Subject: Underwater search vehicle for rescue teams

Hello,

We are a small firm that equips fire brigades and water rescue teams, each vehicle built to order. We need a tethered, remotely operated underwater vehicle with a camera, lights and a gripper, to search for people and objects. We expect to sell 40 a year.

It must work at 300 m in fresh water and the sea, sealed to IP68. Ready to dive, without tether, it may weigh 15 kg at most. With the gripper fitted it must fit a case of 650 x 400 x 280 mm inside.

Crews need a live 1080p picture, a view from 45 degrees down to 45 degrees up, and at least 4,000 lumens. The vehicle should pull 100 N straight ahead at a standstill and be able to move sideways beside a find. The gripper must take things up to 60 mm thick and bring up 1 kg, weighed in water. Anything heavier we raise with a line that the vehicle takes down.

Our chargers are for 14.8 V lithium-ion packs. One charge should last 5 hours drifting on watch with the lights off, or an hour of searching. Unladen, it should lie within 5 degrees of level, and rise by itself if the power fails.

Reel, console and tether exist. The tether is 7.6 mm thick, carries data on one twisted pair, and ends in a keyed four-pin plug whose mating socket is an M10 bulkhead fitting. Its pull is taken by a snap hook of 8 mm wire: allow 400 N up, down, astern or sideways.

On the boat, crews have hand tools and wet hands. They must be able to change a fouled propeller without opening anything sealed, and to take out the battery without disturbing the electronics.

We can spend 7,000 euros on building each vehicle, including any tooling, written off over two years.

Regards

# The design

## What depth, tether and battery ask

At 300 m the sea presses with 30 bar, or 3.0 MPa. The tether hook pulls with 400 N, 2.7 times the weight of a 15 kg vehicle. Five hours on watch from a 14.8 V, 15 Ah pack (222 Wh) leave 44 W. Computer, camera, autopilot and tether interface run from two 5 V, 3 A converters, so they take at most 30 W plus losses.

## Main choices

| Question | Option | Result at the brief's limits |
|---|---|---|
| Hulls | One tube, battery behind electronics | Each battery change opens the electronics, which the brief rules out. With a pack of the same shape the tube also grows from 298 to 506 mm |
| | **Two tubes, battery below** | Fits, keeps weight low, opens separately |
| Level thrust | Two thrusters pointing ahead | 2 x 50 = 100 N, no margin, no side force |
| | **Four at 45 degrees** | 4 x 50 x 0.71 = 141 N ahead or sideways |
| Motors | Dry, with shaft seals | A 5 mm shaft at 3,800 rpm runs at 1 m/s against 30 bar, far beyond an ordinary lip seal |
| | **Flooded, potted windings** | No shaft seal |
| Gripper rod | 12 mm | The sea pushes it in with 339 N; the drive is rated 350 N |
| | **10 mm** | 236 N |

Two upright thrusters give heave. Two 10 mm side plates, four decks and a bottom plate, each 12 mm, form an open frame. It is HDPE, which is slightly lighter than water and needs no foam to carry it.

## Thrust from 14.8 V

Each motor is rated 0.5 N m at 3,800 rpm, or 199 W. The autopilot caps the six speed controllers at 66 A together. At full ahead each of four gets 16.5 A, or 244 W, so motor and controller together need 82% efficiency. An ideal open propeller of 83 mm with a 40 mm hub would give about 69 N from 199 W; I count on 50 N both ways, since ahead or sideways two of the four run astern. Three propellers of each hand balance the torque.

The controllers sit in an aluminium comb screwed to the stern flange, which leads their heat to the water. I estimate 40 K of rise at 18 W.

## Keeping out 30 bar

- **Electronics tube**, 114 x 5 mm: 4 mm remain at the bored O-ring seats, so 3 x 114 / (2 x 4) = 43 MPa.
- **Stern cap**, 12 mm thick inside the flange: 1.24 x 3 x (43/12)² = 48 MPa when solid. Its 15 ports leave 47% of the metal on the tighter circle, so about 100 MPa against a yield of 240.
- **Dome**, 5 mm acrylic: 3 x 50 / (2 x 5) = 15 MPa. Creep and buckling need a pressure test.

Each tube end has two O-rings and a face ring. The sea holds the ends in; lock screws keep them there on deck.

## The gripper and the sea's push

A 27:1 gearmotor turns a Tr8 x 1.5 screw. At 340 rpm the rod makes 8.5 mm/s, or 1.6 s for its 13.5 mm stroke. At 30% screw efficiency, 800 N needs 800 x 1.5 / (2π x 0.3) = 0.64 N m. The motor itself turns at 961 rad/s on 12 V, so with 80% efficient gears its 2.7 A cut-off gives about 12/961 x 2.7 x 27 x 0.8 = 0.73 N m. Two thrust bearings of 4.9 kN static rating take the force.

The jaws' levers turn 800 N into 800/2 x 26/95 = 109 N at each tip, before friction. The screw locks itself, so a grip needs no current.

## Aiming camera and lamps

A servo rated 0.08 N m tilts the camera through ±90 degrees. Under 30 g at 10 mm asks 0.003 N m, so the lead's stiffness matters more than weight. Two 2,500 lumen lamps are aimed by hand and held by two screws each.

## Where the tether pulls

A 12.7 mm aluminium hairpin runs under both cradles of the electronics tube. Its eye lies 153 mm astern of the stern screws. There the rails swell to 18 mm, less the 5.5 mm hole: 400 x 153 / (2 x 12.5 x 12.7²/6) = 91 MPa. Sideways, 200 N bends each rail over 118 mm: 200 x 118 / (12.7 x 12²/6) = 77 MPa. Yield is 240. The eye is 9 mm above the thrust line, so 141 N of thrust against the tether makes a pitching couple of 1.2 N m. Against 3.0 N m of righting that is 24 degrees bow-up if the vehicle is free to climb. If the lift thrusters hold its depth, a level tether, pulling 225 mm astern of them, leaves about 2 degrees.

## Materials and processes at 40 a year

Besides the flat plates and the dome there are 16 different plastic pieces. Moulds at some 5,000 euros each would add 1,000 euros to each of 80 vehicles, a seventh of the budget. Sintering needs none.

| Pieces | Material | Process and its demand |
|---|---|---|
| Side plates, decks, bottom plate | HDPE | Routed flat; edges tapped |
| Cradles, tube clamps, battery saddles and straps, fork, clevis, jaws, controller bar | Aluminium 6061-T6 | Milled; rounded inner corners |
| Tubes, flanges, caps, dome ring, rotor bases, lamp and gripper housings | 6061-T6 | Turned; holes drilled afterwards |
| Tether lug | 6061-T6 | Laser-cut, drilled, edges broken |
| Ducts, thruster bases, cones, propellers, tray, mounts, fairings, clips | PA12 | Sintered; play at fits, inserts where screws come out often |
| Rotor shafts, push rod; screw hub | Stainless 316; 303 | Turned; shafts ground, hub broached |
| Trim weights | Stainless 316 | Cut from plate |
| Floats | Rigid foam | Routed; stepped or in slices |
| Dome | Acrylic | Turned, polished |
| Power and gripper boards | FR4 | Etched, reflowed |

Motors, servo, battery, computers, speed controllers, lead screw, penetrators, bushes and seals are bought.

## Cables that never twist

Fifteen M10 ports in the stern cap take six thrusters, two battery leads, two lamps, gripper, tether, depth sensor, relief valve and main switch. A nut inside draws each fitting up, so its cable does not turn. Thruster and lamp cables run aft under the decks. The battery leads make one short loop through a guide in the lug, which holds them apart and off the metal.

## Building and opening it

The bottom plate comes first, with weights, gripper and battery housing. Side plates follow, then the upper part with lug, cradles, decks, the four level thrusters and foam, and after it the two lift thrusters. The tray is wired at the stern flange, and the electronics tube slides over it from the bow. Propellers and tail cones go on last.

For service, two clamps and the stern lock screws come out and the tube is drawn forward off the tray. The battery leaves through its own bow end. Two screws free a tail cone and two more the propeller.

## Check against the brief

- **300 m, IP68:** to be pressure-tested.
- **Sea water:** to be tested. The lamps' bezels are bare aluminium and must be anodised like the housings.
- **15 kg:** estimated at 13.7 kg, or 13.9 kg with the sea's two extra weights; to be weighed.
- **Case:** met. Length is 570 mm from lug to the opening jaws' farthest reach, width 344 over screw heads, height 251.
- **100 N ahead, sideways motion:** 141 N each way calculated; to be tested.
- **Picture and view:** met, 1080p and ±45 degrees. At 90 degrees the lens looks into the dome ring.
- **4,000 lumens:** 5,000 at the LEDs; what leaves the windows is to be tested.
- **60 mm grip:** met in size, 70 mm between the tips. At 300 m, opening leaves 350 - 236 = 114 N of the rated force for the seals' friction; to be tested.
- **1 kg load:** to be tested. 100 N of lift is ample, but attitude is the weak spot. The load makes 10 N x 305 mm = 3.0 N m; righting, with the buoyancy centred 22 mm above the mass, is at most 13.7 x 9.81 x 0.022 = 3.0 N m. The vehicle hangs roughly 40 degrees bow-down, and no thruster corrects pitch. That stays open: it needs an upright thruster at the bow, with a port and controller the model lacks, or the buyer's word that crews can work so. A line for heavier finds goes down in the jaws; to be tried.
- **5 hours on watch:** met with a new pack, 30 W plus losses against 44 W.
- **One hour's search:** to be tested. Full thrust empties the pack in 15/66 h, or 14 minutes; for an hour, electronics and lamps leave 222 - 30 - 36 = 156 W for thrust, before losses.
- **Level, rises when dead:** estimated within 2.5 degrees and 0.10 kg light in fresh water; to be trimmed in a tank, once the foam's loss of lift at 300 m is worked out. The sea needs two more weights; the bottom plate has their holes, but they and their screws must still be added to the model. If power fails with 1 kg in the locked jaws, it must be hauled up.
- **14.8 V, tether fitting and hook:** met: 4S pack, keyed 4-pin M10 connector, 14 mm eye for 8 mm wire.
- **400 N tether pull:** to be tested. The lug holds by calculation. Pulled down at its eye, it drags the stern cradle off the decks with 400 x 297/144 = 825 N, and the cradle stays below yield only if its ears are held flat there. Threads in HDPE would creep and let them lift, so the four M5 cradle screws pass through the decks into flanged steel nuts. Before release the cradle must hold the 400 N with them.
- **Propeller and battery access:** met.
- **40 a year:** met; no piece needs a mould.
- **7,000 euros:** not costed; parts and labour must be priced before release. Sintering, flat plates and stock tubes serve it.

design.py (build123d, millimetres) builds the pieces and their assembly, and ends with product, the parts list, where each made piece names the folder of its shop programs. Its other words: bodies: what moves as one, the first standing still; joins: how the copies of a body hold; joints: a tree, each at 0 in the pose drawn; after: joints that move first; holds_by: the pair that keeps a setting, or hand, or load; loops: pins that close a linkage; couples: gears, screws, belts and cables; cables: drawn only; order: each copy with the way it comes from, and how far; show: about six seconds of the product at work; comes_out: pulls right out; along: threaded on before the wire is fixed; yearly: how many are made in a year; spec: the ratings, loads, sizes and flows of such a product; drives: what moves each axis; tools: tool points with their payload; balances: it walks, flies, swims or balances; unit: two parts of one bought reducer or screw. Part 1 of 4:

FILE: design.py
"""Tethered search and rescue ROV for 300 m: six thrusters, a tilting camera, two lamps and a gripper.

The bow points to -y and port is +x. Reel and console are surface equipment: the cables end at the tether connector.
"""
import math
from collections import namedtuple
from functools import cache

from build123d import *


SIDES = ENDS = (-1, 1)  # starboard and port; bow and stern
VOLTS = 14.8
ALUMINIUM, STAINLESS = "aluminium 6061-T6", "stainless steel 316"
PITCH = {2: 0.4, 2.5: 0.45, 3: 0.5, 4: 0.7, 5: 0.8, 6: 1, 10: 1.5}
CLEAR = {2: 2.4, 2.2: 2.5, 2.5: 2.9, 2.9: 3.3, 3: 3.4, 4: 4.5, 5: 5.5}
PILOT = {2.2: 1.7, 2.9: 2.3}  # for tapping screws in PA12
SINK = {3: 6.9, 5: 11.4}  # countersinks for ISO 10642


def circle_of(d, count, start=0):
    return [(d / 2 * math.cos(a), d / 2 * math.sin(a)) for a in (math.radians(start + 360 * k / count) for k in range(count))]


def mirrored(points):
    return [(side * x, y) for side in SIDES for x, y in points]


def corners_of(width, height, x=0, y=0):
    return [(x + i * width / 2, y + j * height / 2) for i in SIDES for j in SIDES]


# ---- Frame. An outline is a list of corners (x, y, radius, bow of the side that follows), counter-clockwise.
WIDTH, SIDE_T, PLATE_T = 338, 10, 12
INNER = WIDTH / 2 - SIDE_T
BOTTOM_Z, DECK_Z = 12, 167
BOTTOM_TOP, DECK_TOP = BOTTOM_Z + PLATE_T, DECK_Z + PLATE_T
SIDE_HALF = [(148, 0, 12), (234, 58, 18, 8.5), (211, 236, 18, 13)]
MAIN_WINDOW_HALF = [(137, BOTTOM_TOP, 10), (179, 50, 8, 3), (126, 160, 8, 5)]
HANDLE_HALF = [(99, 210, 8), (82, 233, 8, 2)]
CORNER_WINDOW = [(147, 205, 8), (197, 202, 8), (187, 226, 8), (129, 230, 8)]
STRUT_WINDOW = [(206, 68, 6.5, 3), (199, 155, 12), (154, 157, 8)]
DECK_SCREWS_Y, BOTTOM_SCREW_Y, EDGE_THREAD = (96, 186), 105, 17
TIE_HOLES = {5: [(53, 244), (106, 239), (0, 11), (52, 11), (139, 10)], 4.5: [(203, 156)], 3.4: [(0, 244), (10, 244), (65, 188)]}
SPARE_PAD, SPARE_LAMP, SPARE_LAMP_SWING = (125, 193), (184, 230), (-52, 0)
DECK_EDGE, DECK_START, WELL_R = 61, 40, 56
DECK_OUTLINE = [(DECK_EDGE, DECK_START), (INNER, DECK_START), (INNER, 223, 12), (76, 226, 10), (DECK_EDGE, 212, 12)]
SPINE_HALF = 56
BOTTOM_HALF = [(70, -152, 120), (INNER, -128), (INNER, -92), (SPINE_HALF, -92, 18), (SPINE_HALF, 76, 18), (INNER, 76), (INNER, 118)]
CLAMP_SHELF = [(120, -92, 22), (120, -60, 8), (SPINE_HALF, -60, 18)]  # to port only, for the gripper's clamp
SPINE_SLOT = (90, 40)  # drains the spine under the battery
WEIGHT, WEIGHT_T = (67, 30), 7.94
WEIGHT_PLACES = mirrored([(39, -133), (117, -114), (123, 98)]) + [(0, -68), (0, 66)]
WEIGHTS = [WEIGHT_PLACES[k] for k in (0, 1, 2, 3)]  # fresh-water trim; the weight on the starboard quarter offsets the gripper
# The tether lug lies between the two housings, at the height of the thrust and of the centre of mass
LUG_TOP, LUG_T, LUG_X, LUG_RAIL, LUG_THREAD, LUG_EYE, LUG_EYE_D = 130, 12.7, 39, 12, 10.5, (0, 225), 14
LUG_Z = LUG_TOP - LUG_T
LUG_SWELL = (18, 8, 26)  # each rail under the stern cradle: its width, and how far fore and aft it keeps that width and tapers
LUG_NOSE, LUG_THROAT = [(LUG_X + LUG_RAIL / 2, 205, 25), (13, 239, 12)], [(LUG_X - LUG_RAIL / 2, 190, 20), (20, 212, 6)]
# The battery's leads run through a guide in the lug's throat; the gripper's cable is tied on its port rail, each lamp's to its side plate
LEAD_D, LEAD_AT, THIN_CABLE_D = 5.5, (10.7, 205), 4.5
GUIDE_HALF, GUIDE_FRONT, GUIDE_FLANGE, GUIDE_OVER, GUIDE_NECK, GUIDE_SCREWS = 17.5, 198, 4, 2, 4.5, mirrored([(30, 209)])
TIE, TIE_HEAD, TIE_X, TIE_Y = (3.6, 1), 4.5, 36, (108, 138, 168)  # width, thickness
TIE_MOUNT_AT, TIE_MOUNT, TIE_MOUNT_EYE, TIE_MOUNT_PILOT = (161, 128), (7, 2), (9, 0, 3.8), 8  # width, thickness; the cable's place from its screw
CLIP_X, CLIP_Y, CLIP_W, CLIP_T, CLIP_DROP = 135, (118, 200), 8, 3, 18  # carry the cables under the decks

# ---- Thruster: its axis is z, the nose at +z, the mounting pad at +y.
PAD_H, PAD_HOLES = 52, circle_of(19, 4)  # 4 x M3 on 19 mm, the usual thruster face
PAD_REACH, PAD_RECESS, INSERT_L = 16, (18, 5.5, 6.5), 5
DUCT_R, THROAT_R, DUCT_L, HUB_R = 48, 42.5, 44, 20
VANE_ANGLES, VANE_Z, VANE_CHORD, WIDEST_Z = (45, 135, 225, 315), -16, 9, 19.5
VANE_ROWS = [(17, 5), (24, 2.6), (THROAT_R - 0.3, 2.6)]  # radius, thickness: blended into the cone
VANE_FOOT, VANE_SEAT = (7, 39.5, 45), -16.5  # foot: width, inner and outer radius; it lies in a notch of the duct's trailing edge
TAIL_SCREW_R, TAIL_SCREW_SINK, TAIL_BOSS, SMALL_INSERT = 46.3, (4.9, 2.5), (7.5, 7), (3.5, 4)  # boss: length, and that of its taper
TAIL_SCREWS = [circle_of(2 * TAIL_SCREW_R, 1, angle)[0] for angle in VANE_ANGLES[2:]]  # opposite the pad, where a straight driver reaches them on the vehicle
DUCT_SECTION = [(43.1, -DUCT_L / 2, 0.5), (45, -DUCT_L / 2, 0.6, 0.4), (DUCT_R, WIDEST_Z), (47.8, DUCT_L / 2, 0.9), (45.4, DUCT_L / 2, 0.8, 0.6), (THROAT_R + 0.3, 8), (THROAT_R, VANE_Z)]
TAIL_Z, NOSE_TIP, SHELL, SINTER_PLAY = -11, 62, 2, 0.3
TAIL_CURVE = [(HUB_R, VANE_Z), (18.3, -25.5), (13.2, -37), (5.5, -47.5), (0, -51)]
ARMS, ARM_T, ARM_R, ARM_Z = 4, 2.4, 44.5, 15.5
ARM_FOOT, ARM_ROOT = (6, 6, 8), (5, 31)  # foot: radial, across, along the axis; root: thickness at the hub, radius at which its blend ends
ARM_SCREW_R, ARM_SCREW_SINK, ARM_SCREW_ANGLES = 46.3, 4.8, (0, 180, 270)
ARM_BOSS = (12, 9, 49.3)  # diameter at foot and top, radius of the top
BASE_Z, BASE_TOP, WEB_T, REBATE = 20, 30, 3, 1.5
BEARING_TUBE_D, BEARING_TUBE_END = 10, 1
BUSH_D, BUSH_L, BUSH_FLANGE, PRESS = 7, 6, (11, 1), 0.08  # bushes, knurls and grooved pins stand so much over their holes
BUSH_PLAY = 0.15  # pressing and the swell in water leave about 0.08
SHAFT_D, SHAFT_Z, SHAFT_FLAT, KNURL_L = 5, (-7, 38), (31, 0.5), 6
STATOR_D, STATOR_Z, TEETH, WINDING_OVER = 28, (3, 17), 9, 2
MAGNET_RING, MAGNET_BORE, MAGNETS, MAGNET_RING_Z = (35, 32.6), 28.8, 12, (-5, 18)
ROTOR_Z, END_PLAY = (-7, -2), 0.1
COLLAR_D, COLLAR_L = 10, 6
COLLAR_Z = BASE_TOP + BUSH_FLANGE[1] + END_PLAY
PROP_R, PROP_PITCH, BLADES, BLADE_Z, PROP_Z = 41.5, 75, 3, 2, (-10, 19)
BLADE_ROWS = [(19, 19, 3.2), (30, 17, 2.4), (42.5, 11, 1.8)]  # radius, chord, thickness
PROP_SCREWS, NOSE_SCREWS, NOSE_SEAT = mirrored([(10, 0)]), mirrored([(13, 0)]), 33
FLUSH_D, FLUSH_HOLES = 4, mirrored(circle_of(16, 1, 60) + circle_of(16, 1, -60))  # through rotor base and propeller, close to the hub: air and silt leave here
THRUSTER_CABLE_D, CABLE_ROOT, CABLE_SLANT = 6.3, (0, 10.5, STATOR_Z[1] + WINDING_OVER), 22
CABLE_WAY = (0, math.sin(math.radians(CABLE_SLANT)), math.cos(math.radians(CABLE_SLANT)))
VECTOR_AT, VECTOR_ANGLE = (97, 149), 45
LIFT_X, LIFT_Z = INNER - PAD_H, 197
DECK_PAD_HOLES = [(VECTOR_AT[0] + x, VECTOR_AT[1] + y) for x, y in circle_of(19, 4, VECTOR_ANGLE)]

# ---- Pressure housings: stock tubes of 114 x 5 and 3.5 x 0.25 inch, their seats bored about 1 a side. Lengths and sterns
Housing = namedtuple("Housing", "z front length outside inside seat flange_d bore bolts face_ring cap_t locks lock_thread")
MAIN = Housing(189, -146, 298, 114, 104, 106, 118, 86, 111, 98, 10, (50, 130), 7.5)  # the dome's wall stands on the land inside the face ring
BATTERY = Housing(73, -119, 250, 88.9, 76.2, 78, 90, 60, 83, 68, 8, (195, 345), 6.2)
LIP, SPIGOT, SEAT_L, SEAT_PLAY, BOLTS, BOLT_START = 8, 22, 24, 0.1, 6, 30
RING_CORD, RING_GROOVE, RING_AT = 2.5, (3.15, 2), (10.5, 16.5)  # groove: width, depth
FACE_CORD, FACE_GROOVE = 2, (2.7, 1.5)
LOCK_AT, LOCK_SINK = 4.5, 0.09
PRY_D, PRY_DEPTH, PRY_LAND = 9.5, 2.5, 0.4  # a notch in the lip at each lock screw, where a blade levers the flange out
MOUTH_OVER, MOUTH_L = 1.2, 7  # a tube's mouth is wider than its O-rings, so that the lock holes can't nick them
DOME_R, DOME_T, DOME_FLANGE, DOME_RING_T, CAP_PILOT = 50, 5, (105, 5), 9, 2
TRAY_CIRCLE, TRAY_THREAD = 92, 7
TRAY_SCREWS, BAR_SCREWS = circle_of(TRAY_CIRCLE, 4, 45)[:2], mirrored(circle_of(TRAY_CIRCLE, 1, -10))
PORTS = tuple(circle_of(69, 10) + circle_of(33, 5, 18))  # for M10 x 1.5, the usual penetrator thread; a 14 mm socket fits each nut
BATTERY_PORTS = tuple(circle_of(23, 3, 30))
PORT_D, PORT_HOLE, PORT_HEAD, PORT_THREAD, PORT_L, PORT_BORE, PORT_NUT = 10, 10.2, 16, 18, 16, 6.6, (14, 5)
CELL_D, PACK_L, PAD_T, PAD_BORE, PAD_NOTCH, VALLEY_Z = 18.4, 158, 25, 50, 26, 25  # the leads lie in the valleys between the top cells
XT90, XT90_NOSE, XT90_PITCH, XT90_AT = (21, 10, 13), (19, 8, 8), 11, (0, -11.5)  # each half of the pack's plug, the nose of one, its pins, its place
FUSE, FUSE_BLADES, FUSE_HOLDER, FUSE_AT = (29, 9, 22), (24, 1, 12), (32, 12, 13), (0, -9)
BAND_W, BAND_T, BAND_SQUEEZED = 12, 1.5, 1.25
CRADLE_T, CRADLE_Y, CRADLE_REACH, CRADLE_EAR, CRADLE_WALL, CRADLE_GUSSET = 12, 72, 94, 10, 6, 64
CLAMP_SCREW_X, CRADLE_SCREW_X, CLAMP_REACH, STRAP_WALL, STRAP_EAR, ROOT_R = 70, 88, 76, 4, 8, 3.5
DECK_NUT = (8, 7, 11.8, 1.2)  # across flats, height; its flange's diameter and thickness
SADDLE_Y, SADDLE_REACH, SADDLE_FOOT, SADDLE_SCREW_X, STRAP_SCREW_X = (-98, 96), 61, 48, 38, 56
SADDLE_THREAD, STRAP_THREAD = 10, 13.5

# ---- Inside the electronics tube, measured from its axis
TRAY_D, TRAY_T, BOSS_H = MAIN.inside - 1, 4, 5
TRAY_Y = (MAIN.front + SPIGOT + 2, MAIN.front + MAIN.length - SPIGOT)
BULKHEAD_WINDOWS = [(0, 30, 22), (-24, 22, 16), (24, 22, 16), (0, -30, 22)]
RISER_X = 44.5
TRAY_WINDOW, TRAY_SLOTS, TRAY_SLOT = 80, mirrored([(RISER_X - 1, y) for y in (-106, -54, 38)]), (20, 9)
COMPUTER, COMPUTER_Y = (56, 85), -70
PILOT_BOARD, PILOT_Y, PILOT_SPACER = (56, 65), COMPUTER_Y - 10, (5, 2.7, 11)  # on the computer's header, with its compass at the bow, far from the power wiring
COMPUTER_HOLES = corners_of(49, 58, 0, PILOT_Y)  # 2.75 mm holes on 58 x 49, the usual pattern of single-board computers
MODEM, MODEM_Y = (46, 50), 69
MODEM_HOLES = corners_of(39, 43, 0, MODEM_Y)
Plug = namedtuple("Plug", "body nose")  # each: width, height, length
RJ45, USB, MOTOR_PLUG = Plug((14, 11, 20), (11.7, 8, 13)), Plug((16, 8, 22), (12, 4.5, 9)), Plug((7, 16, 16), (4.5, 14, 6))  # RJ45 and USB type A
Jack = namedtuple("Jack", "x y z way")  # its mouth, z from the underside of its board
NET_JACK, USB_JACK, MODEM_JACK = Jack(18, COMPUTER_Y + 44.5, 8, 1), Jack(0, COMPUTER_Y + 43.5, 6, 1), Jack(8, MODEM_Y - MODEM[1] / 2, 8, -1)
POWER_BOARD, POWER_Y, BOARD_T = (84, 116), -36, 1.6
POWER_HOLES = corners_of(72, 108)
Socket = namedtuple("Socket", "x y height")  # on the power board
FUSE_X = (36.8, 28.7, 20.6, -20.6, -28.7, -36.8)
THRUSTER_FUSES, ESC_TERMINALS = [(x, 13) for x in FUSE_X], [Socket(x, y, 6) for x, y in zip(FUSE_X, 2 * (28.7, 38.9, 28.7))]
BATTERY_STUDS, RETURN_STUDS = [Socket(side * 7.5, 41, 9) for side in SIDES], [Socket(side * 20.8, 50.6, 9) for side in SIDES]
LAMP_SOCKETS, GRIPPER_SOCKET, SWITCH_SOCKET, SIGNAL_SOCKET = [Socket(14, -10, 7), Socket(-14, -10, 7)], Socket(0, -10, 10), Socket(-31, -10, 6), Socket(31, -10, 4.3)
PILOT_SOCKET, MODEM_SOCKET, COMPUTER_SOCKET = Socket(31, -26, 4.3), Socket(-31, -26, 6), Socket(31, -43, 7)
ESC, ESC_Y, ESC_PITCH, ESC_BED, ESC_SCREW_X = (7, 34, 17), 78, 11, 0.25, 36
TRAY_NOTCH = ESC_Y + ESC[1] / 2  # the shelf ends where the motor plugs begin, so that finger and thumb take each from above and below
BAR_HALF, BAR_FLOOR, BAR_RAIL, BAR_EAR, BAR_EAR_ROOT, BAR_THREAD = 41, 3, 6.5, (49.5, 5, 12), 1.6, 8  # ear: reach, thickness, height
ESC_X = [ESC_PITCH * (k - 2.5) for k in range(6)]
TILT_Y, MOUNT_T, MOUNT_SCREWS, TILT_PIN_D, PIN_PLAY = -160, 3, mirrored([(10, 0)]), 3, 0.1
CHEEK_X, MOUNT_ARM_X, MOUNT_ARM_H = (14.7, 18), (18.3, 23), 19
CAMERA, CAMERA_Y, CAMERA_HOLES, BRACKET_Y = 28, 6, corners_of(22, 22), (11, 13.5)
SERVO, SERVO_X, SERVO_SHAFT_AT, SERVO_HOLES, SPLINE = (20, 23, 12), 20, 6, (-8.5, 19.5), (4.8, 4.7)  # the 21-tooth spline, drawn round, and the hole in which it cuts its teeth

# ---- Fairings. Rows: height, how far the bow face and the other faces have drawn in.
FAIRING_PLAN = [(82, 46, 8), (157, 40, 8), (157, 222, 14), (78, 225, 14), (63, 210, 14)]
FAIRING_ROWS = [(0, 0, 0), (30, 8, 0.8), (61, 22, 2.5)]
FAIRING_WALL, FAIRING_EDGE, FAIRING_WELL = 2, 6, 13
FAIRING_SCREWS, FAIRING_BOSS = [(144, 217), (77, 217), (107, 62)], (9, 11)
FAIRING_VENTS, VENT_D, FLOOD_NOTCH = [(120, 76), (115, 186)], 4, ((120, 130), (50, 62), (0, 2))  # the air leaves by the crown as water comes in at the rim
FOAM_STEPS = [(14, 3.5, 0.3), (28, 7.5, 0.8), (42, 13.3, 1.5), (56, 20, 2.5), (58.5, 22, 4.2)]  # terraces that follow the fairing, as its rows
FOAM_PLAY, FOAM_POCKET, FOAM_NOTCH = 0.4, (25.4, 3), (14.3, 12)
# The floats round the battery tube and under the electronics tube end at the lift thrusters' wash
WAIST_HALF, WAIST_TOP, WAIST_T, SADDLE_FLOAT_T, FLOAT_SLICES = 68, 124, 50.7, 43.7, 3
SADDLE_FLOAT_HALF, LUG_CHANNEL = [(WAIST_HALF, WAIST_TOP + FOAM_PLAY, 3), (WAIST_HALF, 152, 10), (60, DECK_Z - 1, 2)], (28, 16.4, 5.7)

# ---- Screwed plugs of lamps and gripper: a sealing land with an O-ring, a relief, a thread of 1 mm pitch
FINE, LAND, LAND_OVER, LAND_PLAY, RELIEF = 1, 4.5, 0.4, 0.06, 1.6
PLUG_CORD, PLUG_GROOVE = 1.5, (1.2, 3.2)

# ---- Lamp: its axis is z, from the pivot screw forward.
LAMP_X, LAMP_PIVOT, LAMP_SCREW_GAP, LAMP_SWING = 141, (187, 65), 23, (-50, 17)
LAMP_D, LAMP_Z, LAMP_THREAD_L, LAMP_SCREW_THREAD = 30, (-4, 36), 5, 8.5
LAMP_PLUG, LAMP_CAP, LAMP_CAP_EDGE = (22, 4), (26, 19), 3
# The cable's gland lies inside the cap: a rubber boot in a bell mouth, whose collar the gland squeezes on the jacket, and behind it a potted cup
CABLE_HOLE, BOOT_HOLE, BELL_R, GLAND_SEAL, SEAL_SQUEEZED, BOOT = 4.8, 6.6, 2, (9, 4.5), 4, (6.5, 3)  # boot: diameter, and how far it stands out
GLAND_FLANGE, GLAND_CUP, POTTING = (20, 1.9), (11, 4.5), (8, 5.4)
LED_D, LED_Z, DRIVER_D, DRIVER_ROOM, WIRE_HOLE, WIRE_X = 20, 27, 17, 10.5, 4, -6.5
WINDOW, WINDOW_RING, BEZEL_D, BEZEL_Z, BEZEL_BORE, BEZEL_NOTCH = (27, 4), 22, 35, (30.5, 42.5), 24, (2.5, 1.5)
WINDOW_GROOVE, BEZEL_NOTCHES, BEZEL_GROOVE = (2, 1.15), circle_of(29.5, 4, 45), (34, 37.5)  # groove: diameter, start
LAMP_SADDLE = (18, 32)

# ---- Gripper: its axis is z, from the tail forward
GRIPPER_AT, GRIP_D, GRIP_BORE, GRIP_PLUG = (87, -15, 46), 36, 30, (32, 6)
TAIL_L, MOTOR_TUBE_L, SEAM_L, ROD_TUBE_L, COLLAR = 7, 90, 2, 72, (39, 16)
# The hull's four joints lie in series. Spanners on nose and tail cap draw them to 30 N m over thread locker; a lift on the jaws asks 9
NOSE_FLATS, TAIL_FLATS = (36, 9), (34, 5)  # across, length
SPANNER_HOLES, SPANNER_HOLE = mirrored([(11, 0)]), (3.2, 4)  # a pin spanner frees the bulkhead from its last tube
PLUG_L = LAND + RELIEF + GRIP_PLUG[1]
SEAM_Z = TAIL_L + MOTOR_TUBE_L
NOSE_Z = SEAM_Z + SEAM_L + ROD_TUBE_L
FORK_Z = NOSE_Z + COLLAR[1]
GRIP_BOARD_D, GRIP_BOARD_HOLES, GRIP_BOARD_GAP, TAIL_ROOM, TAIL_THREAD = 29, mirrored([(11.5, 0)]), 2, 16, 10
MOTOR_PADS = [(0.9, 11.3), (10, 4.9)]
GEARMOTOR, GEARMOTOR_HOLES, GEARMOTOR_BOSS, D_SHAFT = (25, 48), mirrored([(8.5, 0)]), (7, 2), (4, 3.5, 12)
MOTOR_PLATE, MOTOR_PLATE_SCREWS, PLATE_RECESS, SCREW_TAIL, SCREW_COLLAR = (29.5, 7), [(0, -12), (0, 12)], (9, 4.5), 4, (12, 3)
THRUST_BEARING, THRUST_WASHER, BEARING_Z, BULKHEAD_BORE = (8, 16, 5), 1.5, SEAM_Z - PLUG_L, 12  # seat for two F8-16M thrust ball bearings
BEARING_STACK = 2 * THRUST_BEARING[2] + SCREW_COLLAR[1]
PLATE_SCREW_SINK, MOTOR_SCREW_SINK, GRIP_BOARD_THREAD, COLLAR_RINGS = (4.8, 6), (6, 3.3), 5.5, (9, 12)
SCREW_D, LEAD, SCREW_Z, SCREW_STUD, STROKE = 8, 1.5, (106.5, 138.5), (5, 8), 13.5
SCREW_HUB_THREAD, JOURNAL_PLAY, D_PLAY = 9.5, 0.02, 0.02
ROD_D, ROD_PLAY, ROD_Z, ROD_HEAD, ROD_STUD, ROD_ROOM = 10, 0.05, (114.5, 194), (16, 27.5), (6, 7.6), (8.5, 25)
NUT_THREAD, BUFFER_T = 12, 3
NUT_D, NUT_L, ROD_RINGS, ROD_GROOVE = 12, 10, (-7.5, -2), (2.65, 13.2)
ROD_BORE, ROD_BUSH, ROD_BUSH_AT, ROD_BUSH_PLAY = 10.2, (12, 10), 2, 0.12  # play before pressing; the rod runs in the bush and touches no aluminium
WIPER, WIPER_MOUTH = (14, 3, 5), 12.4  # groove's diameter and width, height with the lip
FORK_PILOT, FORK_SCREWS, FORK_T, FORK_BASE, FORK_THREAD, FORK_ROOT_R = (16, 2), mirrored([(13, 0)]), 20, 6, 8, 10
PIVOT_X, PIVOT_Z, PIN_D, PIN_SHOULDER = 26, 213, 5, 15
FORK_HALF = [(17, 0), (34, 17, 6), (34, 33, 6), (19, 33, 6), (17, FORK_BASE, FORK_ROOT_R)]
JAW_T, JAW_PLAY, CLEVIS_W, CLEVIS_BASE = 9.6, 0.2, 14, ROD_STUD[1]
JAW_OUTLINE = [(-10.5, -6.5, 6), (33, -6.5, 6), (34, 24, 20, 7), (9, 82, 5), (17, 95, 1), (-13, 95, 1), (0.1, 79, 4), (0.1, 72, 0, -4), (2, 16, 5), (2, 6.5, 4), (-10.5, 6.5, 6)]
JAW_WINDOW = [(12, 18, 6), (27, 18, 6, 4), (10, 76, 2.5, -1.5)]
JAW_LAP = [(-20, -12), (15, -12), (15, 12, 5), (-20, 20)]  # half thickness, where the jaws cross
JAW_TIP_LAP, JAW_SLOT = 77, (-3.6, 0.3)
GRIP_CLAMP_Y, GRIP_CLAMP_L, GRIP_CLAMP_GAP, GRIP_CLAMP_FLARE = -76, 26, 2, (1.5, 3.5)  # abaft the bow thruster, where its lid swings free
GRIP_CLAMP_SCREWS, GRIP_CLAMP_SEAT, HINGE_X, KNUCKLE = corners_of(34, 16), 4.5, -26, 11
THUMB_X, THUMB_L, THUMB_INSERT, HINGE_D, HINGE_R, LID_SWING = 24, 25, 8, 4, 4.5, 63
TEST_PORT_AT, TEST_PORT_ANGLE, TEST_SEAT, TEST_SCREW, TEST_PASSAGE = 4.6, 45, (8, 1), (4, 6), (2.5, 10.8)  # passage: diameter, radius


# ================================================================ Features that many pieces share

def outline(corners, plane=Plane.XY):
    """A sketch from corners (x, y, radius, bow)."""
    corners = [(*c, 0, 0)[:4] for c in corners]
    with BuildSketch(plane) as sketch:
        with BuildLine():
            for a, b in zip(corners, corners[1:] + corners[:1]):
                if a[3]:
                    SagittaArc(a[:2], b[:2], -a[3])
                else:
                    Line(a[:2], b[:2])
        make_face()
        for x, y, radius, _ in corners:
            if radius:
                fillet(sketch.vertices().sort_by_distance((x, y, 0))[0], radius)
    return sketch.sketch


def flipped(corners):
    """The mirror image of a run of corners about x = 0."""
    corners = [(*c, 0, 0)[:4] for c in corners]
    return [(-c[0], c[1], c[2], corners[k - 1][3]) for k, c in enumerate(corners)][::-1]


def symmetric(half):
    left = flipped(half)
    return half + left[:-1] + [left[-1][:3]]


def turn(section, mode=Mode.ADD):
    """Revolves corners (radius, z) about z."""
    revolve(outline(section, Plane.XZ), Axis.Z, mode=mode)


def sleeve(outside, inside, z0, z1, mode=Mode.ADD):
    turn([(inside / 2, z0), (outside / 2, z0), (outside / 2, z1), (inside / 2, z1)], mode)


def block(x, y, z, mode=Mode.ADD):
    """A box between pairs of coordinates."""
    with Locations((sum(x) / 2, sum(y) / 2, sum(z) / 2)):
        Box(abs(x[1] - x[0]), abs(y[1] - y[0]), abs(z[1] - z[0]), mode=mode)


def facing(point, way):
    """The place of a screw's head or a hole's mouth; way points out of the work."""
    return Location(Plane(point, z_dir=way))


def on_top(points, z):
    return [Pos(x, y, z) for x, y in points]


def beneath(points, z):
    return [facing((x, y, z), (0, 0, -1)) for x, y in points]


def posts(places, d, height, mode=Mode.ADD):
    with Locations(*places):
        Cylinder(d / 2, height, align=(Align.CENTER, Align.CENTER, Align.MIN), mode=mode)


def holes(places, d, depth):
    with Locations(*places):
        Cylinder(d / 2, depth, align=(Align.CENTER, Align.CENTER, Align.MAX), mode=Mode.SUBTRACT)


def drilled_depth(size, thread):
    return thread + 2 * PITCH[size]


def tapped(places, size, thread):
    """Blind threads, with the core hole running on below them."""
    holes(places, size, thread)
    holes(places, size - PITCH[size], drilled_depth(size, thread))


def countersunk(places, size, depth):
    with Locations(*places):
        CounterSinkHole(CLEAR[size] / 2, SINK[size] / 2, depth, 90)


def break_edges(part, size, *rims):
    """Chamfers the round edges about z given as (diameter, z)."""
    circles = part.edges().filter_by(GeomType.CIRCLE)
    chamfer([e for e in circles for d, z in rims if abs(e.radius - d / 2) < 0.005 and (e.arc_center - Vector(0, 0, z)).length < 0.005], size)


def spanner_flats(size, z):
    """Two flats, above and below, from z forward."""
    across_flats, length = size
    for side in SIDES:
        block((-across_flats, across_flats), (side * across_flats / 2, side * across_flats), (z, z + length), Mode.SUBTRACT)


def plug(size, z, way):
    """A sealed, threaded spigot from the shoulder at z."""
    d, thread = size
    land, end = (d + LAND_OVER - LAND_PLAY) / 2, LAND + RELIEF + thread
    steps = [(0, 0), (land, 0), (land, PLUG_GROOVE[0]), (d / 2 - 1, PLUG_GROOVE[0]), (d / 2 - 1, PLUG_GROOVE[1]), (land, PLUG_GROOVE[1]), (land, LAND),
             (d / 2 - 0.8, LAND), (d / 2 - 0.8, LAND + RELIEF), (d / 2, LAND + RELIEF), (d / 2, end - 0.6), (d / 2 - 0.6, end), (0, end)]
    turn([(r, z + way * along) for r, along in steps])


def socket(size, z, way):
    """The seat and thread for a plug, from the mouth at z."""
    d, thread = size
    seat, start, end = (d + LAND_OVER) / 2, LAND + 1, LAND + RELIEF + thread + 0.4
    steps = [(0, 0), (seat + 0.3, 0), (seat, 0.8), (seat, start), (d / 2, start), (d / 2, end), (seat, end), (seat, end + RELIEF), (0, end + RELIEF)]
    turn([(r, z + way * along) for r, along in steps], Mode.SUBTRACT)


# ================================================================ Frame

TIE_MOUNT_HOLES = beneath(mirrored([TIE_MOUNT_AT]), 0)


@cache
def make_side_plate():
    """Lies flat: x runs along the vehicle and y up. It is the same at both ends, so one piece serves both sides."""
    pads = [(x + u, y + v) for x, y in [(0, LIFT_Z), *mirrored([SPARE_PAD])] for u, v in PAD_HOLES]
    with BuildPart() as plate:
        extrude(outline(symmetric(SIDE_HALF)), SIDE_T)
        for window in (symmetric(MAIN_WINDOW_HALF), symmetric(HANDLE_HALF), CORNER_WINDOW, flipped(CORNER_WINDOW), STRUT_WINDOW, flipped(STRUT_WINDOW)):
            extrude(outline(window), SIDE_T, mode=Mode.SUBTRACT)
        with BuildSketch():
            for pivot, (start, end), size in ((LAMP_PIVOT, LAMP_SWING, 4), (SPARE_LAMP, SPARE_LAMP_SWING, 3)):
                with BuildLine(mode=Mode.PRIVATE):
                    swing = CenterArc(pivot, LAMP_SCREW_GAP, start, end - start)
                SlotArc(swing, CLEAR[size])
            mirror(about=Plane.YZ)
        extrude(amount=SIDE_T, mode=Mode.SUBTRACT)
        holes(on_top(mirrored([(y, DECK_Z + PLATE_T / 2) for y in DECK_SCREWS_Y] + [(BOTTOM_SCREW_Y, BOTTOM_Z + PLATE_T / 2)]), SIDE_T), CLEAR[5], SIDE_T)
        holes(on_top(mirrored([LAMP_PIVOT]), SIDE_T), CLEAR[4], SIDE_T)
        holes(on_top(pads + mirrored([SPARE_LAMP]), SIDE_T), CLEAR[3], SIDE_T)
        for d, points in TIE_HOLES.items():
            holes(on_top(sorted(set(mirrored(points))), SIDE_T), d, SIDE_T)
        holes(TIE_MOUNT_HOLES, PILOT[2.9], TIE_MOUNT_PILOT)
    return plate.part


DECK_EDGE_HOLES = [facing((INNER, y, PLATE_T / 2), (1, 0, 0)) for y in DECK_SCREWS_Y]
BOTTOM_EDGE_HOLES = [facing((side * INNER, end * BOTTOM_SCREW_Y, PLATE_T / 2), (side, 0, 0)) for side in SIDES for end in ENDS]
SADDLE_SCREWS = [(side * SADDLE_SCREW_X, y) for y in SADDLE_Y for side in SIDES]
LUG_SCREWS = corners_of(2 * LUG_X, 2 * CRADLE_Y)
GRIP_CLAMP_HOLES = [(GRIPPER_AT[0] + x, GRIP_CLAMP_Y + y) for x, y in GRIP_CLAMP_SCREWS]


@cache
def make_deck():
    """All the holes in its faces go through, so it is turned over for the other hand."""
    with BuildPart() as deck:
        extrude(outline(DECK_OUTLINE), PLATE_T)
        holes(on_top([(LIFT_X, 0)], PLATE_T), 2 * WELL_R, PLATE_T)
        holes(on_top(DECK_PAD_HOLES + FAIRING_SCREWS, PLATE_T), CLEAR[3], PLATE_T)
        holes(on_top([(CLAMP_SCREW_X, CRADLE_Y)], PLATE_T), CLEAR[4], PLATE_T)
        holes(on_top([(CRADLE_SCREW_X, CRADLE_Y)], PLATE_T), CLEAR[5], PLATE_T)
        holes(on_top([(CLIP_X, y) for y in CLIP_Y], PLATE_T), PILOT[2.9], PLATE_T)
        tapped(DECK_EDGE_HOLES, 5, EDGE_THREAD)
    return deck.part


def make_deck_nut():
    """Takes a cradle's screw on top of the deck, where a thread in the plastic would creep."""
    across_flats, height, flange_d, flange_t = DECK_NUT
    with BuildPart() as nut:
        posts([Pos(0, 0, 0)], flange_d, flange_t)
        with BuildSketch():
            RegularPolygon(across_flats / 2, 6, major_radius=False)
        extrude(amount=height)
        holes([Pos(0, 0, height)], 5, height)
    return nut.part


@cache
def make_bottom_plate():
    with BuildPart() as plate:
        extrude(outline(BOTTOM_HALF[:3] + CLAMP_SHELF + symmetric(BOTTOM_HALF)[4:]), PLATE_T)
        with BuildSketch():
            with Locations((0, sum(SADDLE_Y) / 2)):
                SlotOverall(*SPINE_SLOT, rotation=90)
        extrude(amount=PLATE_T, mode=Mode.SUBTRACT)
        holes(on_top(SADDLE_SCREWS, PLATE_T), CLEAR[5], PLATE_T)
        holes(on_top(WEIGHT_PLACES + GRIP_CLAMP_HOLES, PLATE_T), 5, PLATE_T)
        tapped(BOTTOM_EDGE_HOLES, 5, EDGE_THREAD)
    return plate.part


@cache
def make_trim_weight():
    with BuildPart() as weight:
        with BuildSketch():
            SlotOverall(*WEIGHT)
        extrude(amount=WEIGHT_T)
        countersunk([Pos(0, 0, WEIGHT_T)], 5, WEIGHT_T)
    return weight.part


@cache
def make_tether_lug():
    """A hairpin under both cradles, so that a pull on its eye can't prise it off. 400 N straight up or down bend it with 91 MPa at the stern screws."""
    start, (swell, full, taper) = -CRADLE_Y - 8, LUG_SWELL
    widths = [(start, LUG_RAIL, 4), (CRADLE_Y - taper, LUG_RAIL, 20), (CRADLE_Y - full, swell, 20), (CRADLE_Y + full, swell, 20), (CRADLE_Y + taper, LUG_RAIL, 20)]
    outer, inner = ([(LUG_X + side * width / 2, y, radius) for y, width, radius in widths] for side in (1, -1))
    with BuildPart() as lug:
        extrude(outline(symmetric(outer + LUG_NOSE)), LUG_T)
        extrude(outline(symmetric([inner[0][:2]] + inner[1:] + LUG_THROAT)), LUG_T, mode=Mode.SUBTRACT)
        holes(on_top(LUG_SCREWS, LUG_T), CLEAR[5], LUG_T)
        holes(on_top(GUIDE_SCREWS, LUG_T), 4, LUG_T)
        holes(on_top([LUG_EYE], LUG_T), LUG_EYE_D, LUG_T)
    return lug.part


@cache
def make_lead_guide():
    """Holds the battery's leads apart and off the metal. They are pressed in through two necks, which the lug then closes; z = 0 is the lug's underside."""
    back, top, (x, y) = LUG_THROAT[-1][1] - SINTER_PLAY, LUG_T + GUIDE_OVER, GUIDE_SCREWS[1]
    leads, bore = mirrored([LEAD_AT]), LEAD_D + 0.1
    with BuildPart() as guide:
        extrude(outline(symmetric([(GUIDE_HALF + 2, GUIDE_FRONT, 4), (x + 6, y - 5, 4), (x + 6, y + 5, 4)])), -GUIDE_FLANGE)
        extrude(outline(symmetric([(GUIDE_HALF, GUIDE_FRONT, 2), (GUIDE_HALF, back, 2)])), top)
        holes(on_top(leads, top), bore, top + GUIDE_FLANGE)
        chamfer([e for e in guide.edges().filter_by(GeomType.CIRCLE) if abs(e.radius - bore / 2) < 0.005], 1.5)
        for u, v in leads:
            block((u - GUIDE_NECK / 2, u + GUIDE_NECK / 2), (v, y + 5), (-GUIDE_FLANGE, top), Mode.SUBTRACT)
        holes(on_top(GUIDE_SCREWS, 0), CLEAR[4], GUIDE_FLANGE)
    return guide.part


def make_cable_tie():
    """Drawn tight round the lug's port rail and the gripper's cable; its y is the height over the lug's underside."""
    (width, thickness), left = TIE, LUG_X - LUG_RAIL / 2
    with BuildSketch() as bundle:
        with Locations((LUG_X, LUG_T / 2)):
            Rectangle(LUG_RAIL, LUG_T)
        extent = THIN_CABLE_D / 2 + 0.1
        Polygon((left, LUG_T), (left + LUG_RAIL, LUG_T), (TIE_X + extent / 2, LUG_T + 2 * extent), (TIE_X - extent / 2, LUG_T + 2 * extent), (left, LUG_T + 1.5 * extent), align=None)
    with BuildPart() as tie:
        with BuildSketch():
            add(bundle.sketch)
            offset(amount=thickness)
            add(bundle.sketch, mode=Mode.SUBTRACT)
        extrude(amount=width / 2, both=True)
        block((left - TIE_HEAD, left - thickness / 2), (LUG_T / 2 - TIE_HEAD / 2, LUG_T / 2 + TIE_HEAD / 2), (-width / 2 - 1, width / 2 + 1))
    return tie.part


def make_tie_mount():
    """A screw-on saddle with its tie, which is cut to free the cable."""
    (width, thickness), eye, (x, _, z) = TIE_MOUNT, THIN_CABLE_D / 2 + 0.1, TIE_MOUNT_EYE
    with BuildPart() as mount:
        block((-width / 2, x + eye + TIE[1]), (-width / 2, width / 2), (0, thickness))
        with BuildSketch(Plane.XZ):
            with Locations((x, z)):
                Circle(eye + TIE[1])
        extrude(amount=TIE[0] / 2, both=True)
        holes([facing((x, width / 2, z), (0, 1, 0))], 2 * eye, width)
        holes([Pos(0, 0, thickness)], CLEAR[2.9], thickness)
    return mount.part


@cache
def make_cable_clip():
    """A hook that the side plate closes."""
    back, tip = 7, INNER - CLIP_X - 0.3
    with BuildPart() as clip:
        extrude(outline([(-4, 0), (-4, -CLIP_T, 1), (back - 2.5, -CLIP_T, 1), (back - 2.5, -CLIP_DROP, 5), (tip, -CLIP_DROP), (tip, 2.5 - CLIP_DROP), (back, 2.5 - CLIP_DROP, 2.5), (back, 0)], Plane.XZ),
                CLIP_W / 2, both=True)
        holes([Pos(0, 0, 0)], CLEAR[2.9], CLIP_T)
    return clip.part


def yoke(tube, wall, face, ear, reach, pad=None):
    """The outline of an arch over a tube and its rubber band, with two ears that stand on y = face; a pad (width, height) squares its shoulders, and gussets run from it to the ears."""
    bore = tube.outside / 2 + BAND_SQUEEZED
    with BuildSketch() as arch:
        Circle(bore + wall)
        if pad:
            Polygon(*[c[:2] for c in symmetric([(CRADLE_GUSSET, face + ear), (pad[0] / 2, pad[1])])], align=None)
        with Locations((0, face + ear / 2)):
            Rectangle(2 * reach, ear)
        Circle(bore, mode=Mode.SUBTRACT)
        Rectangle(2 * bore, 2 * bore, align=(Align.CENTER, Align.MAX), mode=Mode.SUBTRACT)
        with Locations((0, face)):
            Rectangle(3 * reach, 2 * reach, align=(Align.CENTER, Align.MAX), mode=Mode.SUBTRACT)
        roots = [v for v in arch.vertices() if pad or abs(v.Y - face - ear) < 0.01]
        fillet([v for v in roots if abs(math.hypot(v.X, v.Y) - bore - wall) < 0.01 or abs(abs(v.X) - CRADLE_GUSSET) < 0.01], ROOT_R)
        fillet([v for v in arch.vertices() if abs(v.Y - face - ear) < 0.01 and abs(v.X) > reach - 0.01], 1)
    return arch.sketch


def ear_holes(x, y, way=-1):
    return [facing((side * x, y, CRADLE_T / 2), (0, way, 0)) for side in SIDES]


CRADLE_FACE, CLAMP_FACE, SADDLE_DROP = MAIN.z - DECK_Z, DECK_TOP - MAIN.z, BATTERY.z - BOTTOM_TOP
LUG_PAD = (2 * LUG_X + LUG_SWELL[0], MAIN.z - LUG_TOP)


@cache
def make_cradle():
    """Hangs under a pair of decks and ties them together; the tether lug is screwed to its pad."""
    with BuildPart() as cradle:
        extrude(yoke(MAIN, CRADLE_WALL, CRADLE_FACE, CRADLE_EAR, CRADLE_REACH, LUG_PAD), CRADLE_T)
        tapped(ear_holes(LUG_X, LUG_PAD[1], 1), 5, LUG_THREAD)
        holes(ear_holes(CLAMP_SCREW_X, CRADLE_FACE), 4, CRADLE_EAR)
        holes(ear_holes(CRADLE_SCREW_X, CRADLE_FACE), CLEAR[5], CRADLE_EAR)
    return cradle.part


@cache
def make_tube_clamp():
    with BuildPart() as clamp:
        extrude(yoke(MAIN, STRAP_WALL, CLAMP_FACE, STRAP_EAR, CLAMP_REACH), CRADLE_T)
        holes(ear_holes(CLAMP_SCREW_X, CLAMP_FACE), CLEAR[4], STRAP_EAR)
    return clamp.part


@cache
def make_battery_strap():
    with BuildPart() as strap:
        extrude(yoke(BATTERY, STRAP_WALL, 0, STRAP_EAR, SADDLE_REACH), CRADLE_T)
        holes(ear_holes(STRAP_SCREW_X, 0), CLEAR[4], STRAP_EAR)
    return strap.part


@cache
def make_battery_saddle():
    with BuildPart() as saddle:
        extrude(outline(symmetric([(SADDLE_FOOT, -SADDLE_DROP), (SADDLE_FOOT, -34, 8), (SADDLE_REACH, -20, 8), (SADDLE_REACH, 0)])), CRADLE_T)
        holes([Pos(0, 0, CRADLE_T)], BATTERY.outside + 2 * BAND_SQUEEZED, CRADLE_T)
        tapped(ear_holes(STRAP_SCREW_X, 0, 1), 4, STRAP_THREAD)
        tapped(ear_holes(SADDLE_SCREW_X, -SADDLE_DROP), 5, SADDLE_THREAD)
    return saddle.part


# ================================================================ Fairings and buoyancy

def fairing_section(hand, height, bow_in, rest_in, wall=0):
    """The plan of a fairing at one height: drawn in at the bow, and hollowed at the stern for the lift thruster."""
    middle = (FAIRING_PLAN[0][0] + FAIRING_PLAN[1][0]) / 2
    corners = [(x + math.copysign(rest_in + wall, middle - x), y + rest_in + wall if y < CRADLE_Y else y - bow_in - wall * 1.1, r - wall) for x, y, r in FAIRING_PLAN]
    corners[0] += (-FAIRING_WELL,)
    return outline(corners if hand > 0 else flipped(corners), Plane.XY.offset(height))


@cache
def fairing_skin(hand):
    with BuildPart() as skin:
        loft([fairing_section(hand, *row).face() for row in FAIRING_ROWS])
        fillet(skin.faces().sort_by(Axis.Z)[-1].edges(), FAIRING_EDGE)
    return skin.part


@cache
def make_fairing(hand):
    """Hand 1 sits on the port quarter and the starboard bow, hand -1 on the other two decks."""
    *lower, (top, bow_in, rest_in) = FAIRING_ROWS
    rows = lower + [(top - FAIRING_WALL, bow_in - FAIRING_WALL / 2, rest_in)]
    screws = [(hand * x, y) for x, y in FAIRING_SCREWS]
    with BuildPart() as room:
        loft([fairing_section(hand, *row, FAIRING_WALL).face() for row in rows])
        fillet(room.faces().sort_by(Axis.Z)[-1].edges(), FAIRING_EDGE / 2)
        posts(on_top(screws, 0), *FAIRING_BOSS, Mode.SUBTRACT)
    with BuildPart() as fairing:
        add(fairing_skin(hand))
        add(room.part, mode=Mode.SUBTRACT)
        holes(beneath(screws, 0), PILOT[2.9], FAIRING_BOSS[1] - 2)
        holes(on_top([(hand * x, y) for x, y in FAIRING_VENTS], top), VENT_D, 2 * FAIRING_WALL)
        block([hand * x for x in FLOOD_NOTCH[0]], *FLOOD_NOTCH[1:], Mode.SUBTRACT)
    return fairing.part


@cache
def make_float(hand):
    """Closed-cell foam that fills a fairing; its pockets fit over the heads of the thruster's screws, the fairing's bosses and the cradle's nut."""
    with BuildPart() as foam:
        for height, bow_in, rest_in in FOAM_STEPS:
            extrude(fairing_section(hand, 0, bow_in, rest_in, FAIRING_WALL + FOAM_PLAY), height, dir=(0, 0, 1))
        holes(beneath([(hand * VECTOR_AT[0], VECTOR_AT[1])], 0), *FOAM_POCKET)
        holes(beneath([(hand * x, y) for x, y in FAIRING_SCREWS + [(CRADLE_SCREW_X, CRADLE_Y)]], 0), *FOAM_NOTCH)
    return foam.part


def float_slice(half, tube, thickness):
    """Foam round a tube, with channels for the tether lug's rails and screws."""
    with BuildPart() as foam:
        extrude(outline(symmetric(half)), thickness)
        holes(on_top([(0, tube.z)], thickness), tube.outside + 2 * FOAM_PLAY, thickness)
        with BuildSketch():
            with Locations(*mirrored([(LUG_X, LUG_TOP + FOAM_PLAY - LUG_CHANNEL[1] / 2)])):
                RectangleRounded(*LUG_CHANNEL)
        extrude(amount=thickness, mode=Mode.SUBTRACT)
    return foam.part


@cache
def make_waist_float():
    """Slides on the battery tube, between the gripper's clamp and the stern saddle. Its y is the vehicle's height."""
    return float_slice([(WAIST_HALF, BOTTOM_TOP, 3), (WAIST_HALF, WAIST_TOP, 3)], BATTERY, WAIST_T)


@cache
def make_saddle_float():
    """Lies on the tether lug, shut in by the cradles and the electronics tube."""
    return float_slice(SADDLE_FLOAT_HALF, MAIN, SADDLE_FLOAT_T)


# ================================================================ Thruster

def radial(r, z, count=ARMS, start=0):
    """Places on a circle that face outward."""
    return [facing((x, y, z), (x, y, 0)) for x, y in circle_of(2 * r, count, start)]


def duct_screws(r):
    return [radial(r, ARM_Z, 1, angle)[0] for angle in ARM_SCREW_ANGLES]


def cone_of(curve):
    """The half section of a cone that runs through the points and is rounded at its tip."""
    with BuildSketch(Plane.XZ) as section:
        with BuildLine():
            Spline(*curve, tangents=((-0.04, -1), (-1, 0)), tangent_scalars=(1, 0.6))
            Polyline(curve[-1], (0, curve[0][1]), curve[0])
        make_face()
    return section.sketch


def bullet(radius, z0, z1):
    """The half section of the nose: straight up to the screws' seats, then a quarter ellipse."""
    with BuildSketch(Plane.XZ) as section:
        with Locations((0, NOSE_SEAT)):
            Ellipse(radius, z1 - NOSE_SEAT)
            Rectangle(radius, z1, align=Align.MIN, mode=Mode.INTERSECT)
            Rectangle(radius, NOSE_SEAT - z0, align=(Align.MIN, Align.MAX))
    return section.sketch


def cable_hole():
    posts([facing(CABLE_ROOT, CABLE_WAY)], THRUSTER_CABLE_D + 0.5, NOSE_TIP - BASE_Z, Mode.SUBTRACT)


PAD_PLACES = [facing((x, PAD_H, z), (0, 1, 0)) for x, z in PAD_HOLES]

@cache
def make_duct():
    """Nozzle and mounting pad. The motor's arms lie in pockets of its mouth, the tail cone's vanes in notches of its trailing edge."""
    foot, across, tall = ARM_FOOT
    with BuildPart() as pad:
        extrude(outline([(x, z, 4.6) for x, z in circle_of(2 * PAD_REACH, 4)], Plane.XZ.offset(-PAD_H)), PAD_H - THROAT_R + 3)
        with Locations(*duct_screws(ARM_BOSS[2])):
            Cone(ARM_BOSS[0] / 2, ARM_BOSS[1] / 2, 3, align=(Align.CENTER, Align.CENTER, Align.MAX))
        turn([(0, -DUCT_L), (THROAT_R + 1, -DUCT_L), (DUCT_R - 2.5, WIDEST_Z), (0, WIDEST_Z)], Mode.SUBTRACT)
    with BuildPart() as duct:
        turn(DUCT_SECTION)
        add(pad.part)
        with BuildSketch(Plane.XZ.offset(-PAD_H)):
            with PolarLocations(0, 2, 45, 180):
                RectangleRounded(*PAD_RECESS[:2], 1.5)
        extrude(amount=PAD_RECESS[2], mode=Mode.SUBTRACT)
        posts(on_top(TAIL_SCREWS, VANE_SEAT), VANE_FOOT[0], TAIL_BOSS[0])
        with Locations(*on_top(TAIL_SCREWS, VANE_SEAT + TAIL_BOSS[0])):
            Cone(VANE_FOOT[0] / 2, 0.5, TAIL_BOSS[1], align=(Align.CENTER, Align.CENTER, Align.MIN))
        with BuildSketch(Plane.XY.offset(VANE_SEAT)):
            with PolarLocations(VANE_FOOT[2], len(VANE_ANGLES), VANE_ANGLES[0]):
                Rectangle(2 * VANE_FOOT[0], VANE_FOOT[0] + 2 * SINTER_PLAY)
        extrude(amount=-DUCT_L / 2, mode=Mode.SUBTRACT)
        holes(beneath(TAIL_SCREWS, VANE_SEAT), SMALL_INSERT[0], SMALL_INSERT[1] + 2)
        with BuildSketch(Plane.XY.offset(ARM_Z - tall / 2)):
            with PolarLocations(ARM_R - foot / 2, ARMS):
                Rectangle(foot + 0.2, across + 2 * SINTER_PLAY)
        extrude(amount=DUCT_L / 2, mode=Mode.SUBTRACT)
        holes(duct_screws(PAD_H), ARM_SCREW_SINK, PAD_H - ARM_SCREW_R)
        holes(duct_screws(ARM_SCREW_R), CLEAR[2.2], 3)
        holes(PAD_PLACES, 4, INSERT_L + 1.5)
    return duct.part


@cache
def make_tail_cone():
    """Comes off with its four vanes; the propeller is then unscrewed and drawn out of the mounted duct."""
    width, inner, outer = VANE_FOOT
    with BuildPart() as vane:
        for r, thickness in VANE_ROWS:
            with BuildSketch(Plane.YZ.offset(r)):
                with Locations((0, VANE_Z)):
                    Ellipse(thickness / 2, VANE_CHORD / 2)
        loft(ruled=True)
        extrude(outline([(inner, -width / 4, 1), (THROAT_R + 0.6, -width / 2), (outer, -width / 2), (outer, width / 2), (THROAT_R + 0.6, width / 2), (inner, width / 4, 1)], Plane.XY.offset(-DUCT_L / 2)),
                DUCT_L / 2 + VANE_SEAT)
    with BuildPart() as tail:
        revolve(cone_of(TAIL_CURVE), Axis.Z)
        turn([(0, VANE_Z), (HUB_R, VANE_Z), (HUB_R - 0.1, TAIL_Z), (0, TAIL_Z)])
        with PolarLocations(0, len(VANE_ANGLES), VANE_ANGLES[0]):
            add(vane.part)
        revolve(cone_of([(HUB_R - SHELL, TAIL_Z)] + [(r * (1 - SHELL / HUB_R), z + SHELL * (z - VANE_Z) / (TAIL_CURVE[-1][1] - VANE_Z)) for r, z in TAIL_CURVE[1:]]), Axis.Z, mode=Mode.SUBTRACT)
        holes([Pos(0, 0, TAIL_Z)], 2, NOSE_TIP)  # drain and vent
        posts(on_top(TAIL_SCREWS, -DUCT_L / 2), width, DUCT_L / 2 + VANE_SEAT)
        holes(beneath(TAIL_SCREWS, -DUCT_L / 2), *TAIL_SCREW_SINK)
        holes(beneath(TAIL_SCREWS, -DUCT_L / 2), CLEAR[2.5], DUCT_L / 2 + VANE_SEAT)
    return tail.part


@cache
def make_thruster_base():
    """Four swept arms, the hub, and the bearing tube that carries the stator."""
    foot, across, tall = ARM_FOOT
    bore, tube, web, step = BUSH_D / 2, BEARING_TUBE_D / 2, BASE_TOP - WEB_T, BASE_TOP - REBATE
    root, tip, (root_t, blend) = HUB_R - 1.5, ARM_R - 4, ARM_ROOT
    high, low = step - 0.1, BASE_Z + 0.9
    with BuildPart() as arm:
        for r, thickness in ((root, root_t), (blend, ARM_T), (tip, ARM_T)):
            with BuildSketch(Plane.YZ.offset(r)):
                with Locations((0, (high + low) / 2 + (ARM_Z - 0.25 - (high + low) / 2) * (r - root) / (tip - root))):
                    RectangleRounded(thickness, high - low, 1)
        loft(ruled=True)
        block((ARM_R - foot, ARM_R), (-across / 2, across / 2), (ARM_Z - tall / 2, ARM_Z + tall / 2))
    with BuildPart() as base:
        turn([(bore, BEARING_TUBE_END), (tube - 0.4, BEARING_TUBE_END), (tube, BEARING_TUBE_END + 0.6), (tube, STATOR_Z[1]), (tube + 1, STATOR_Z[1]), (tube + 1, web, 1),
              (HUB_R - 2.5, web), (HUB_R - 2.5, BASE_Z), (HUB_R, BASE_Z), (HUB_R, step), (HUB_R - SHELL, step), (HUB_R - SHELL, BASE_TOP), (bore, BASE_TOP)])
        with PolarLocations(0, ARMS):
            add(arm.part)
        posts(on_top(NOSE_SCREWS, BASE_Z + 1), 6.5, web - BASE_Z)
        holes(on_top(NOSE_SCREWS, BASE_TOP), PILOT[2.9], BASE_TOP - BASE_Z)
        holes(duct_screws(ARM_R), PILOT[2.2], foot - 0.8)
        cable_hole()
    return base.part


@cache
def make_nose_cone():
    with BuildPart() as room:
        revolve(bullet(HUB_R - SHELL + SINTER_PLAY, BASE_TOP - REBATE, NOSE_TIP - SHELL), Axis.Z)
        posts(on_top(NOSE_SCREWS, BASE_TOP), 9.2, NOSE_TIP, Mode.SUBTRACT)
    with BuildPart() as nose:
        revolve(bullet(HUB_R, BASE_TOP - REBATE, NOSE_TIP), Axis.Z)
        add(room.part, mode=Mode.SUBTRACT)
        posts(on_top(NOSE_SCREWS, NOSE_SEAT), 6.2, NOSE_TIP, Mode.SUBTRACT)
        holes(on_top(NOSE_SCREWS, NOSE_SEAT), CLEAR[2.9], NOSE_SEAT - BASE_TOP)
        holes([facing((x, -HUB_R, NOSE_SEAT + 2), (0, -1, 0)) for x in (-3, 3)], 2.5, 4)  # drains
        cable_hole()
    return nose.part


@cache
def make_propeller(hand):
    """Three blades of even pitch on a cup that covers the rotor; hand 1 is right-handed."""
    with BuildPart() as blade:
        for r, chord, thickness in BLADE_ROWS:
            with BuildSketch(Plane.YZ.offset(r)):
                with Locations((0, BLADE_Z)):
                    Ellipse(chord / 2, thickness / 2, rotation=math.degrees(math.atan2(PROP_PITCH, 2 * math.pi * r)))
        loft()
        Cylinder(PROP_R, DUCT_L, rotation=(0, 0, 180), mode=Mode.INTERSECT)
        if hand < 0:
            mirror(about=Plane.XZ, mode=Mode.REPLACE)
    with BuildPart() as propeller:
        turn([(0, PROP_Z[0]), (HUB_R, PROP_Z[0], 1.5), (HUB_R, PROP_Z[1]), (0, PROP_Z[1])])
        with PolarLocations(0, BLADES, 350):
            add(blade.part)
        holes([Pos(0, 0, PROP_Z[1])], MAGNET_RING[0] + 2 * SINTER_PLAY, PROP_Z[1] - ROTOR_Z[0])
        holes(beneath(PROP_SCREWS, PROP_Z[0]), CLEAR[3], 4)
        holes(beneath(FLUSH_HOLES, PROP_Z[0]), FLUSH_D, 4)
    return propeller.part


ROTOR_HUB_Z = BEARING_TUBE_END - BUSH_FLANGE[1] - END_PLAY


@cache
def make_rotor_base():
    rim, seat, bore = MAGNET_RING[0] / 2, MAGNET_RING[1] / 2 - 0.02, SHAFT_D / 2
    with BuildPart() as base:
        turn([(bore, ROTOR_Z[0]), (rim, ROTOR_Z[0]), (rim, MAGNET_RING_Z[0]), (seat, MAGNET_RING_Z[0]), (seat, ROTOR_Z[1]), (SHAFT_D, ROTOR_Z[1]), (SHAFT_D, ROTOR_HUB_Z), (bore, ROTOR_HUB_Z)])
        break_edges(base, 0.3, (2 * seat, ROTOR_Z[1]), (2 * rim, ROTOR_Z[0]), (2 * bore, ROTOR_HUB_Z))
        holes(beneath(PROP_SCREWS, ROTOR_Z[0]), 3, ROTOR_Z[1] - ROTOR_Z[0])
        holes(beneath(FLUSH_HOLES, ROTOR_Z[0]), FLUSH_D, ROTOR_Z[1] - ROTOR_Z[0])
    return base.part


@cache
def make_rotor_shaft():
    """Ground, with a knurled end that is pressed into the rotor base."""
    with BuildPart() as shaft:
        posts([Pos(0, 0, SHAFT_Z[0])], SHAFT_D, SHAFT_Z[1] - SHAFT_Z[0])
        posts([Pos(0, 0, SHAFT_Z[0])], SHAFT_D + PRESS, KNURL_L)
        break_edges(shaft, 0.3, (SHAFT_D + PRESS, SHAFT_Z[0]), (SHAFT_D, SHAFT_Z[1]))
        block((SHAFT_D / 2 - SHAFT_FLAT[1], SHAFT_D), (-SHAFT_D, SHAFT_D), (SHAFT_FLAT[0], SHAFT_Z[1]), Mode.SUBTRACT)
    return shaft.part


def make_stator():
    """Nine wound teeth, dipped in epoxy."""
    with BuildPart() as stator:
        sleeve(STATOR_D, STATOR_D - 2.6, *STATOR_Z)
        with PolarLocations(0, TEETH, 90 + 180 / TEETH):
            block((12, STATOR_D), (-0.9, 0.9), STATOR_Z, Mode.SUBTRACT)
        sleeve(17, BEARING_TUBE_D + 0.06, *STATOR_Z)
        with PolarLocations(0, TEETH, 90):
            block((7, 13.2), (-1.3, 1.3), STATOR_Z)
            block((7.8, 12.2), (-2.7, 2.7), (STATOR_Z[0] - WINDING_OVER, STATOR_Z[1] + WINDING_OVER))
    return stator.part


def make_magnet_ring():
    with BuildPart() as ring:
        sleeve(*MAGNET_RING, *MAGNET_RING_Z)
        with PolarLocations(0, MAGNETS):
            block((MAGNET_BORE / 2, MAGNET_RING[1] / 2 + 0.1), (-3, 3), STATOR_Z)
    return ring.part


def make_bush():
    with BuildPart() as bush:
        sleeve(BUSH_D + PRESS, SHAFT_D + BUSH_PLAY, BUSH_FLANGE[1] - BUSH_L, 0)
        sleeve(BUSH_FLANGE[0], SHAFT_D + BUSH_PLAY, 0, BUSH_FLANGE[1])
    return bush.part


def make_collar():
    with BuildPart() as collar:
        sleeve(COLLAR_D, SHAFT_D + 0.02, 0, COLLAR_L)
        holes([facing((COLLAR_D / 2, 0, COLLAR_L / 2), (1, 0, 0))], 3, COLLAR_D / 2)
    return collar.part


# ================================================================ Pressure housings

def lock_places(h, d, z):
    return [radial(d / 2, z, 1, angle)[0] for angle in h.locks]


def tube_locks(h):
    return [place for end in ENDS for place in lock_places(h, h.outside, end * (h.length / 2 - LOCK_AT))]


def flange_locks(h):
    return lock_places(h, h.seat + MOUTH_OVER - SEAT_PLAY, -LOCK_AT)


def pry_places(h):
    return beneath([circle_of(h.seat + MOUTH_OVER + 2 * PRY_LAND + PRY_D, 1, angle)[0] for angle in h.locks], 0)


def bolts(h):
    return circle_of(h.bolts, BOLTS, BOLT_START)
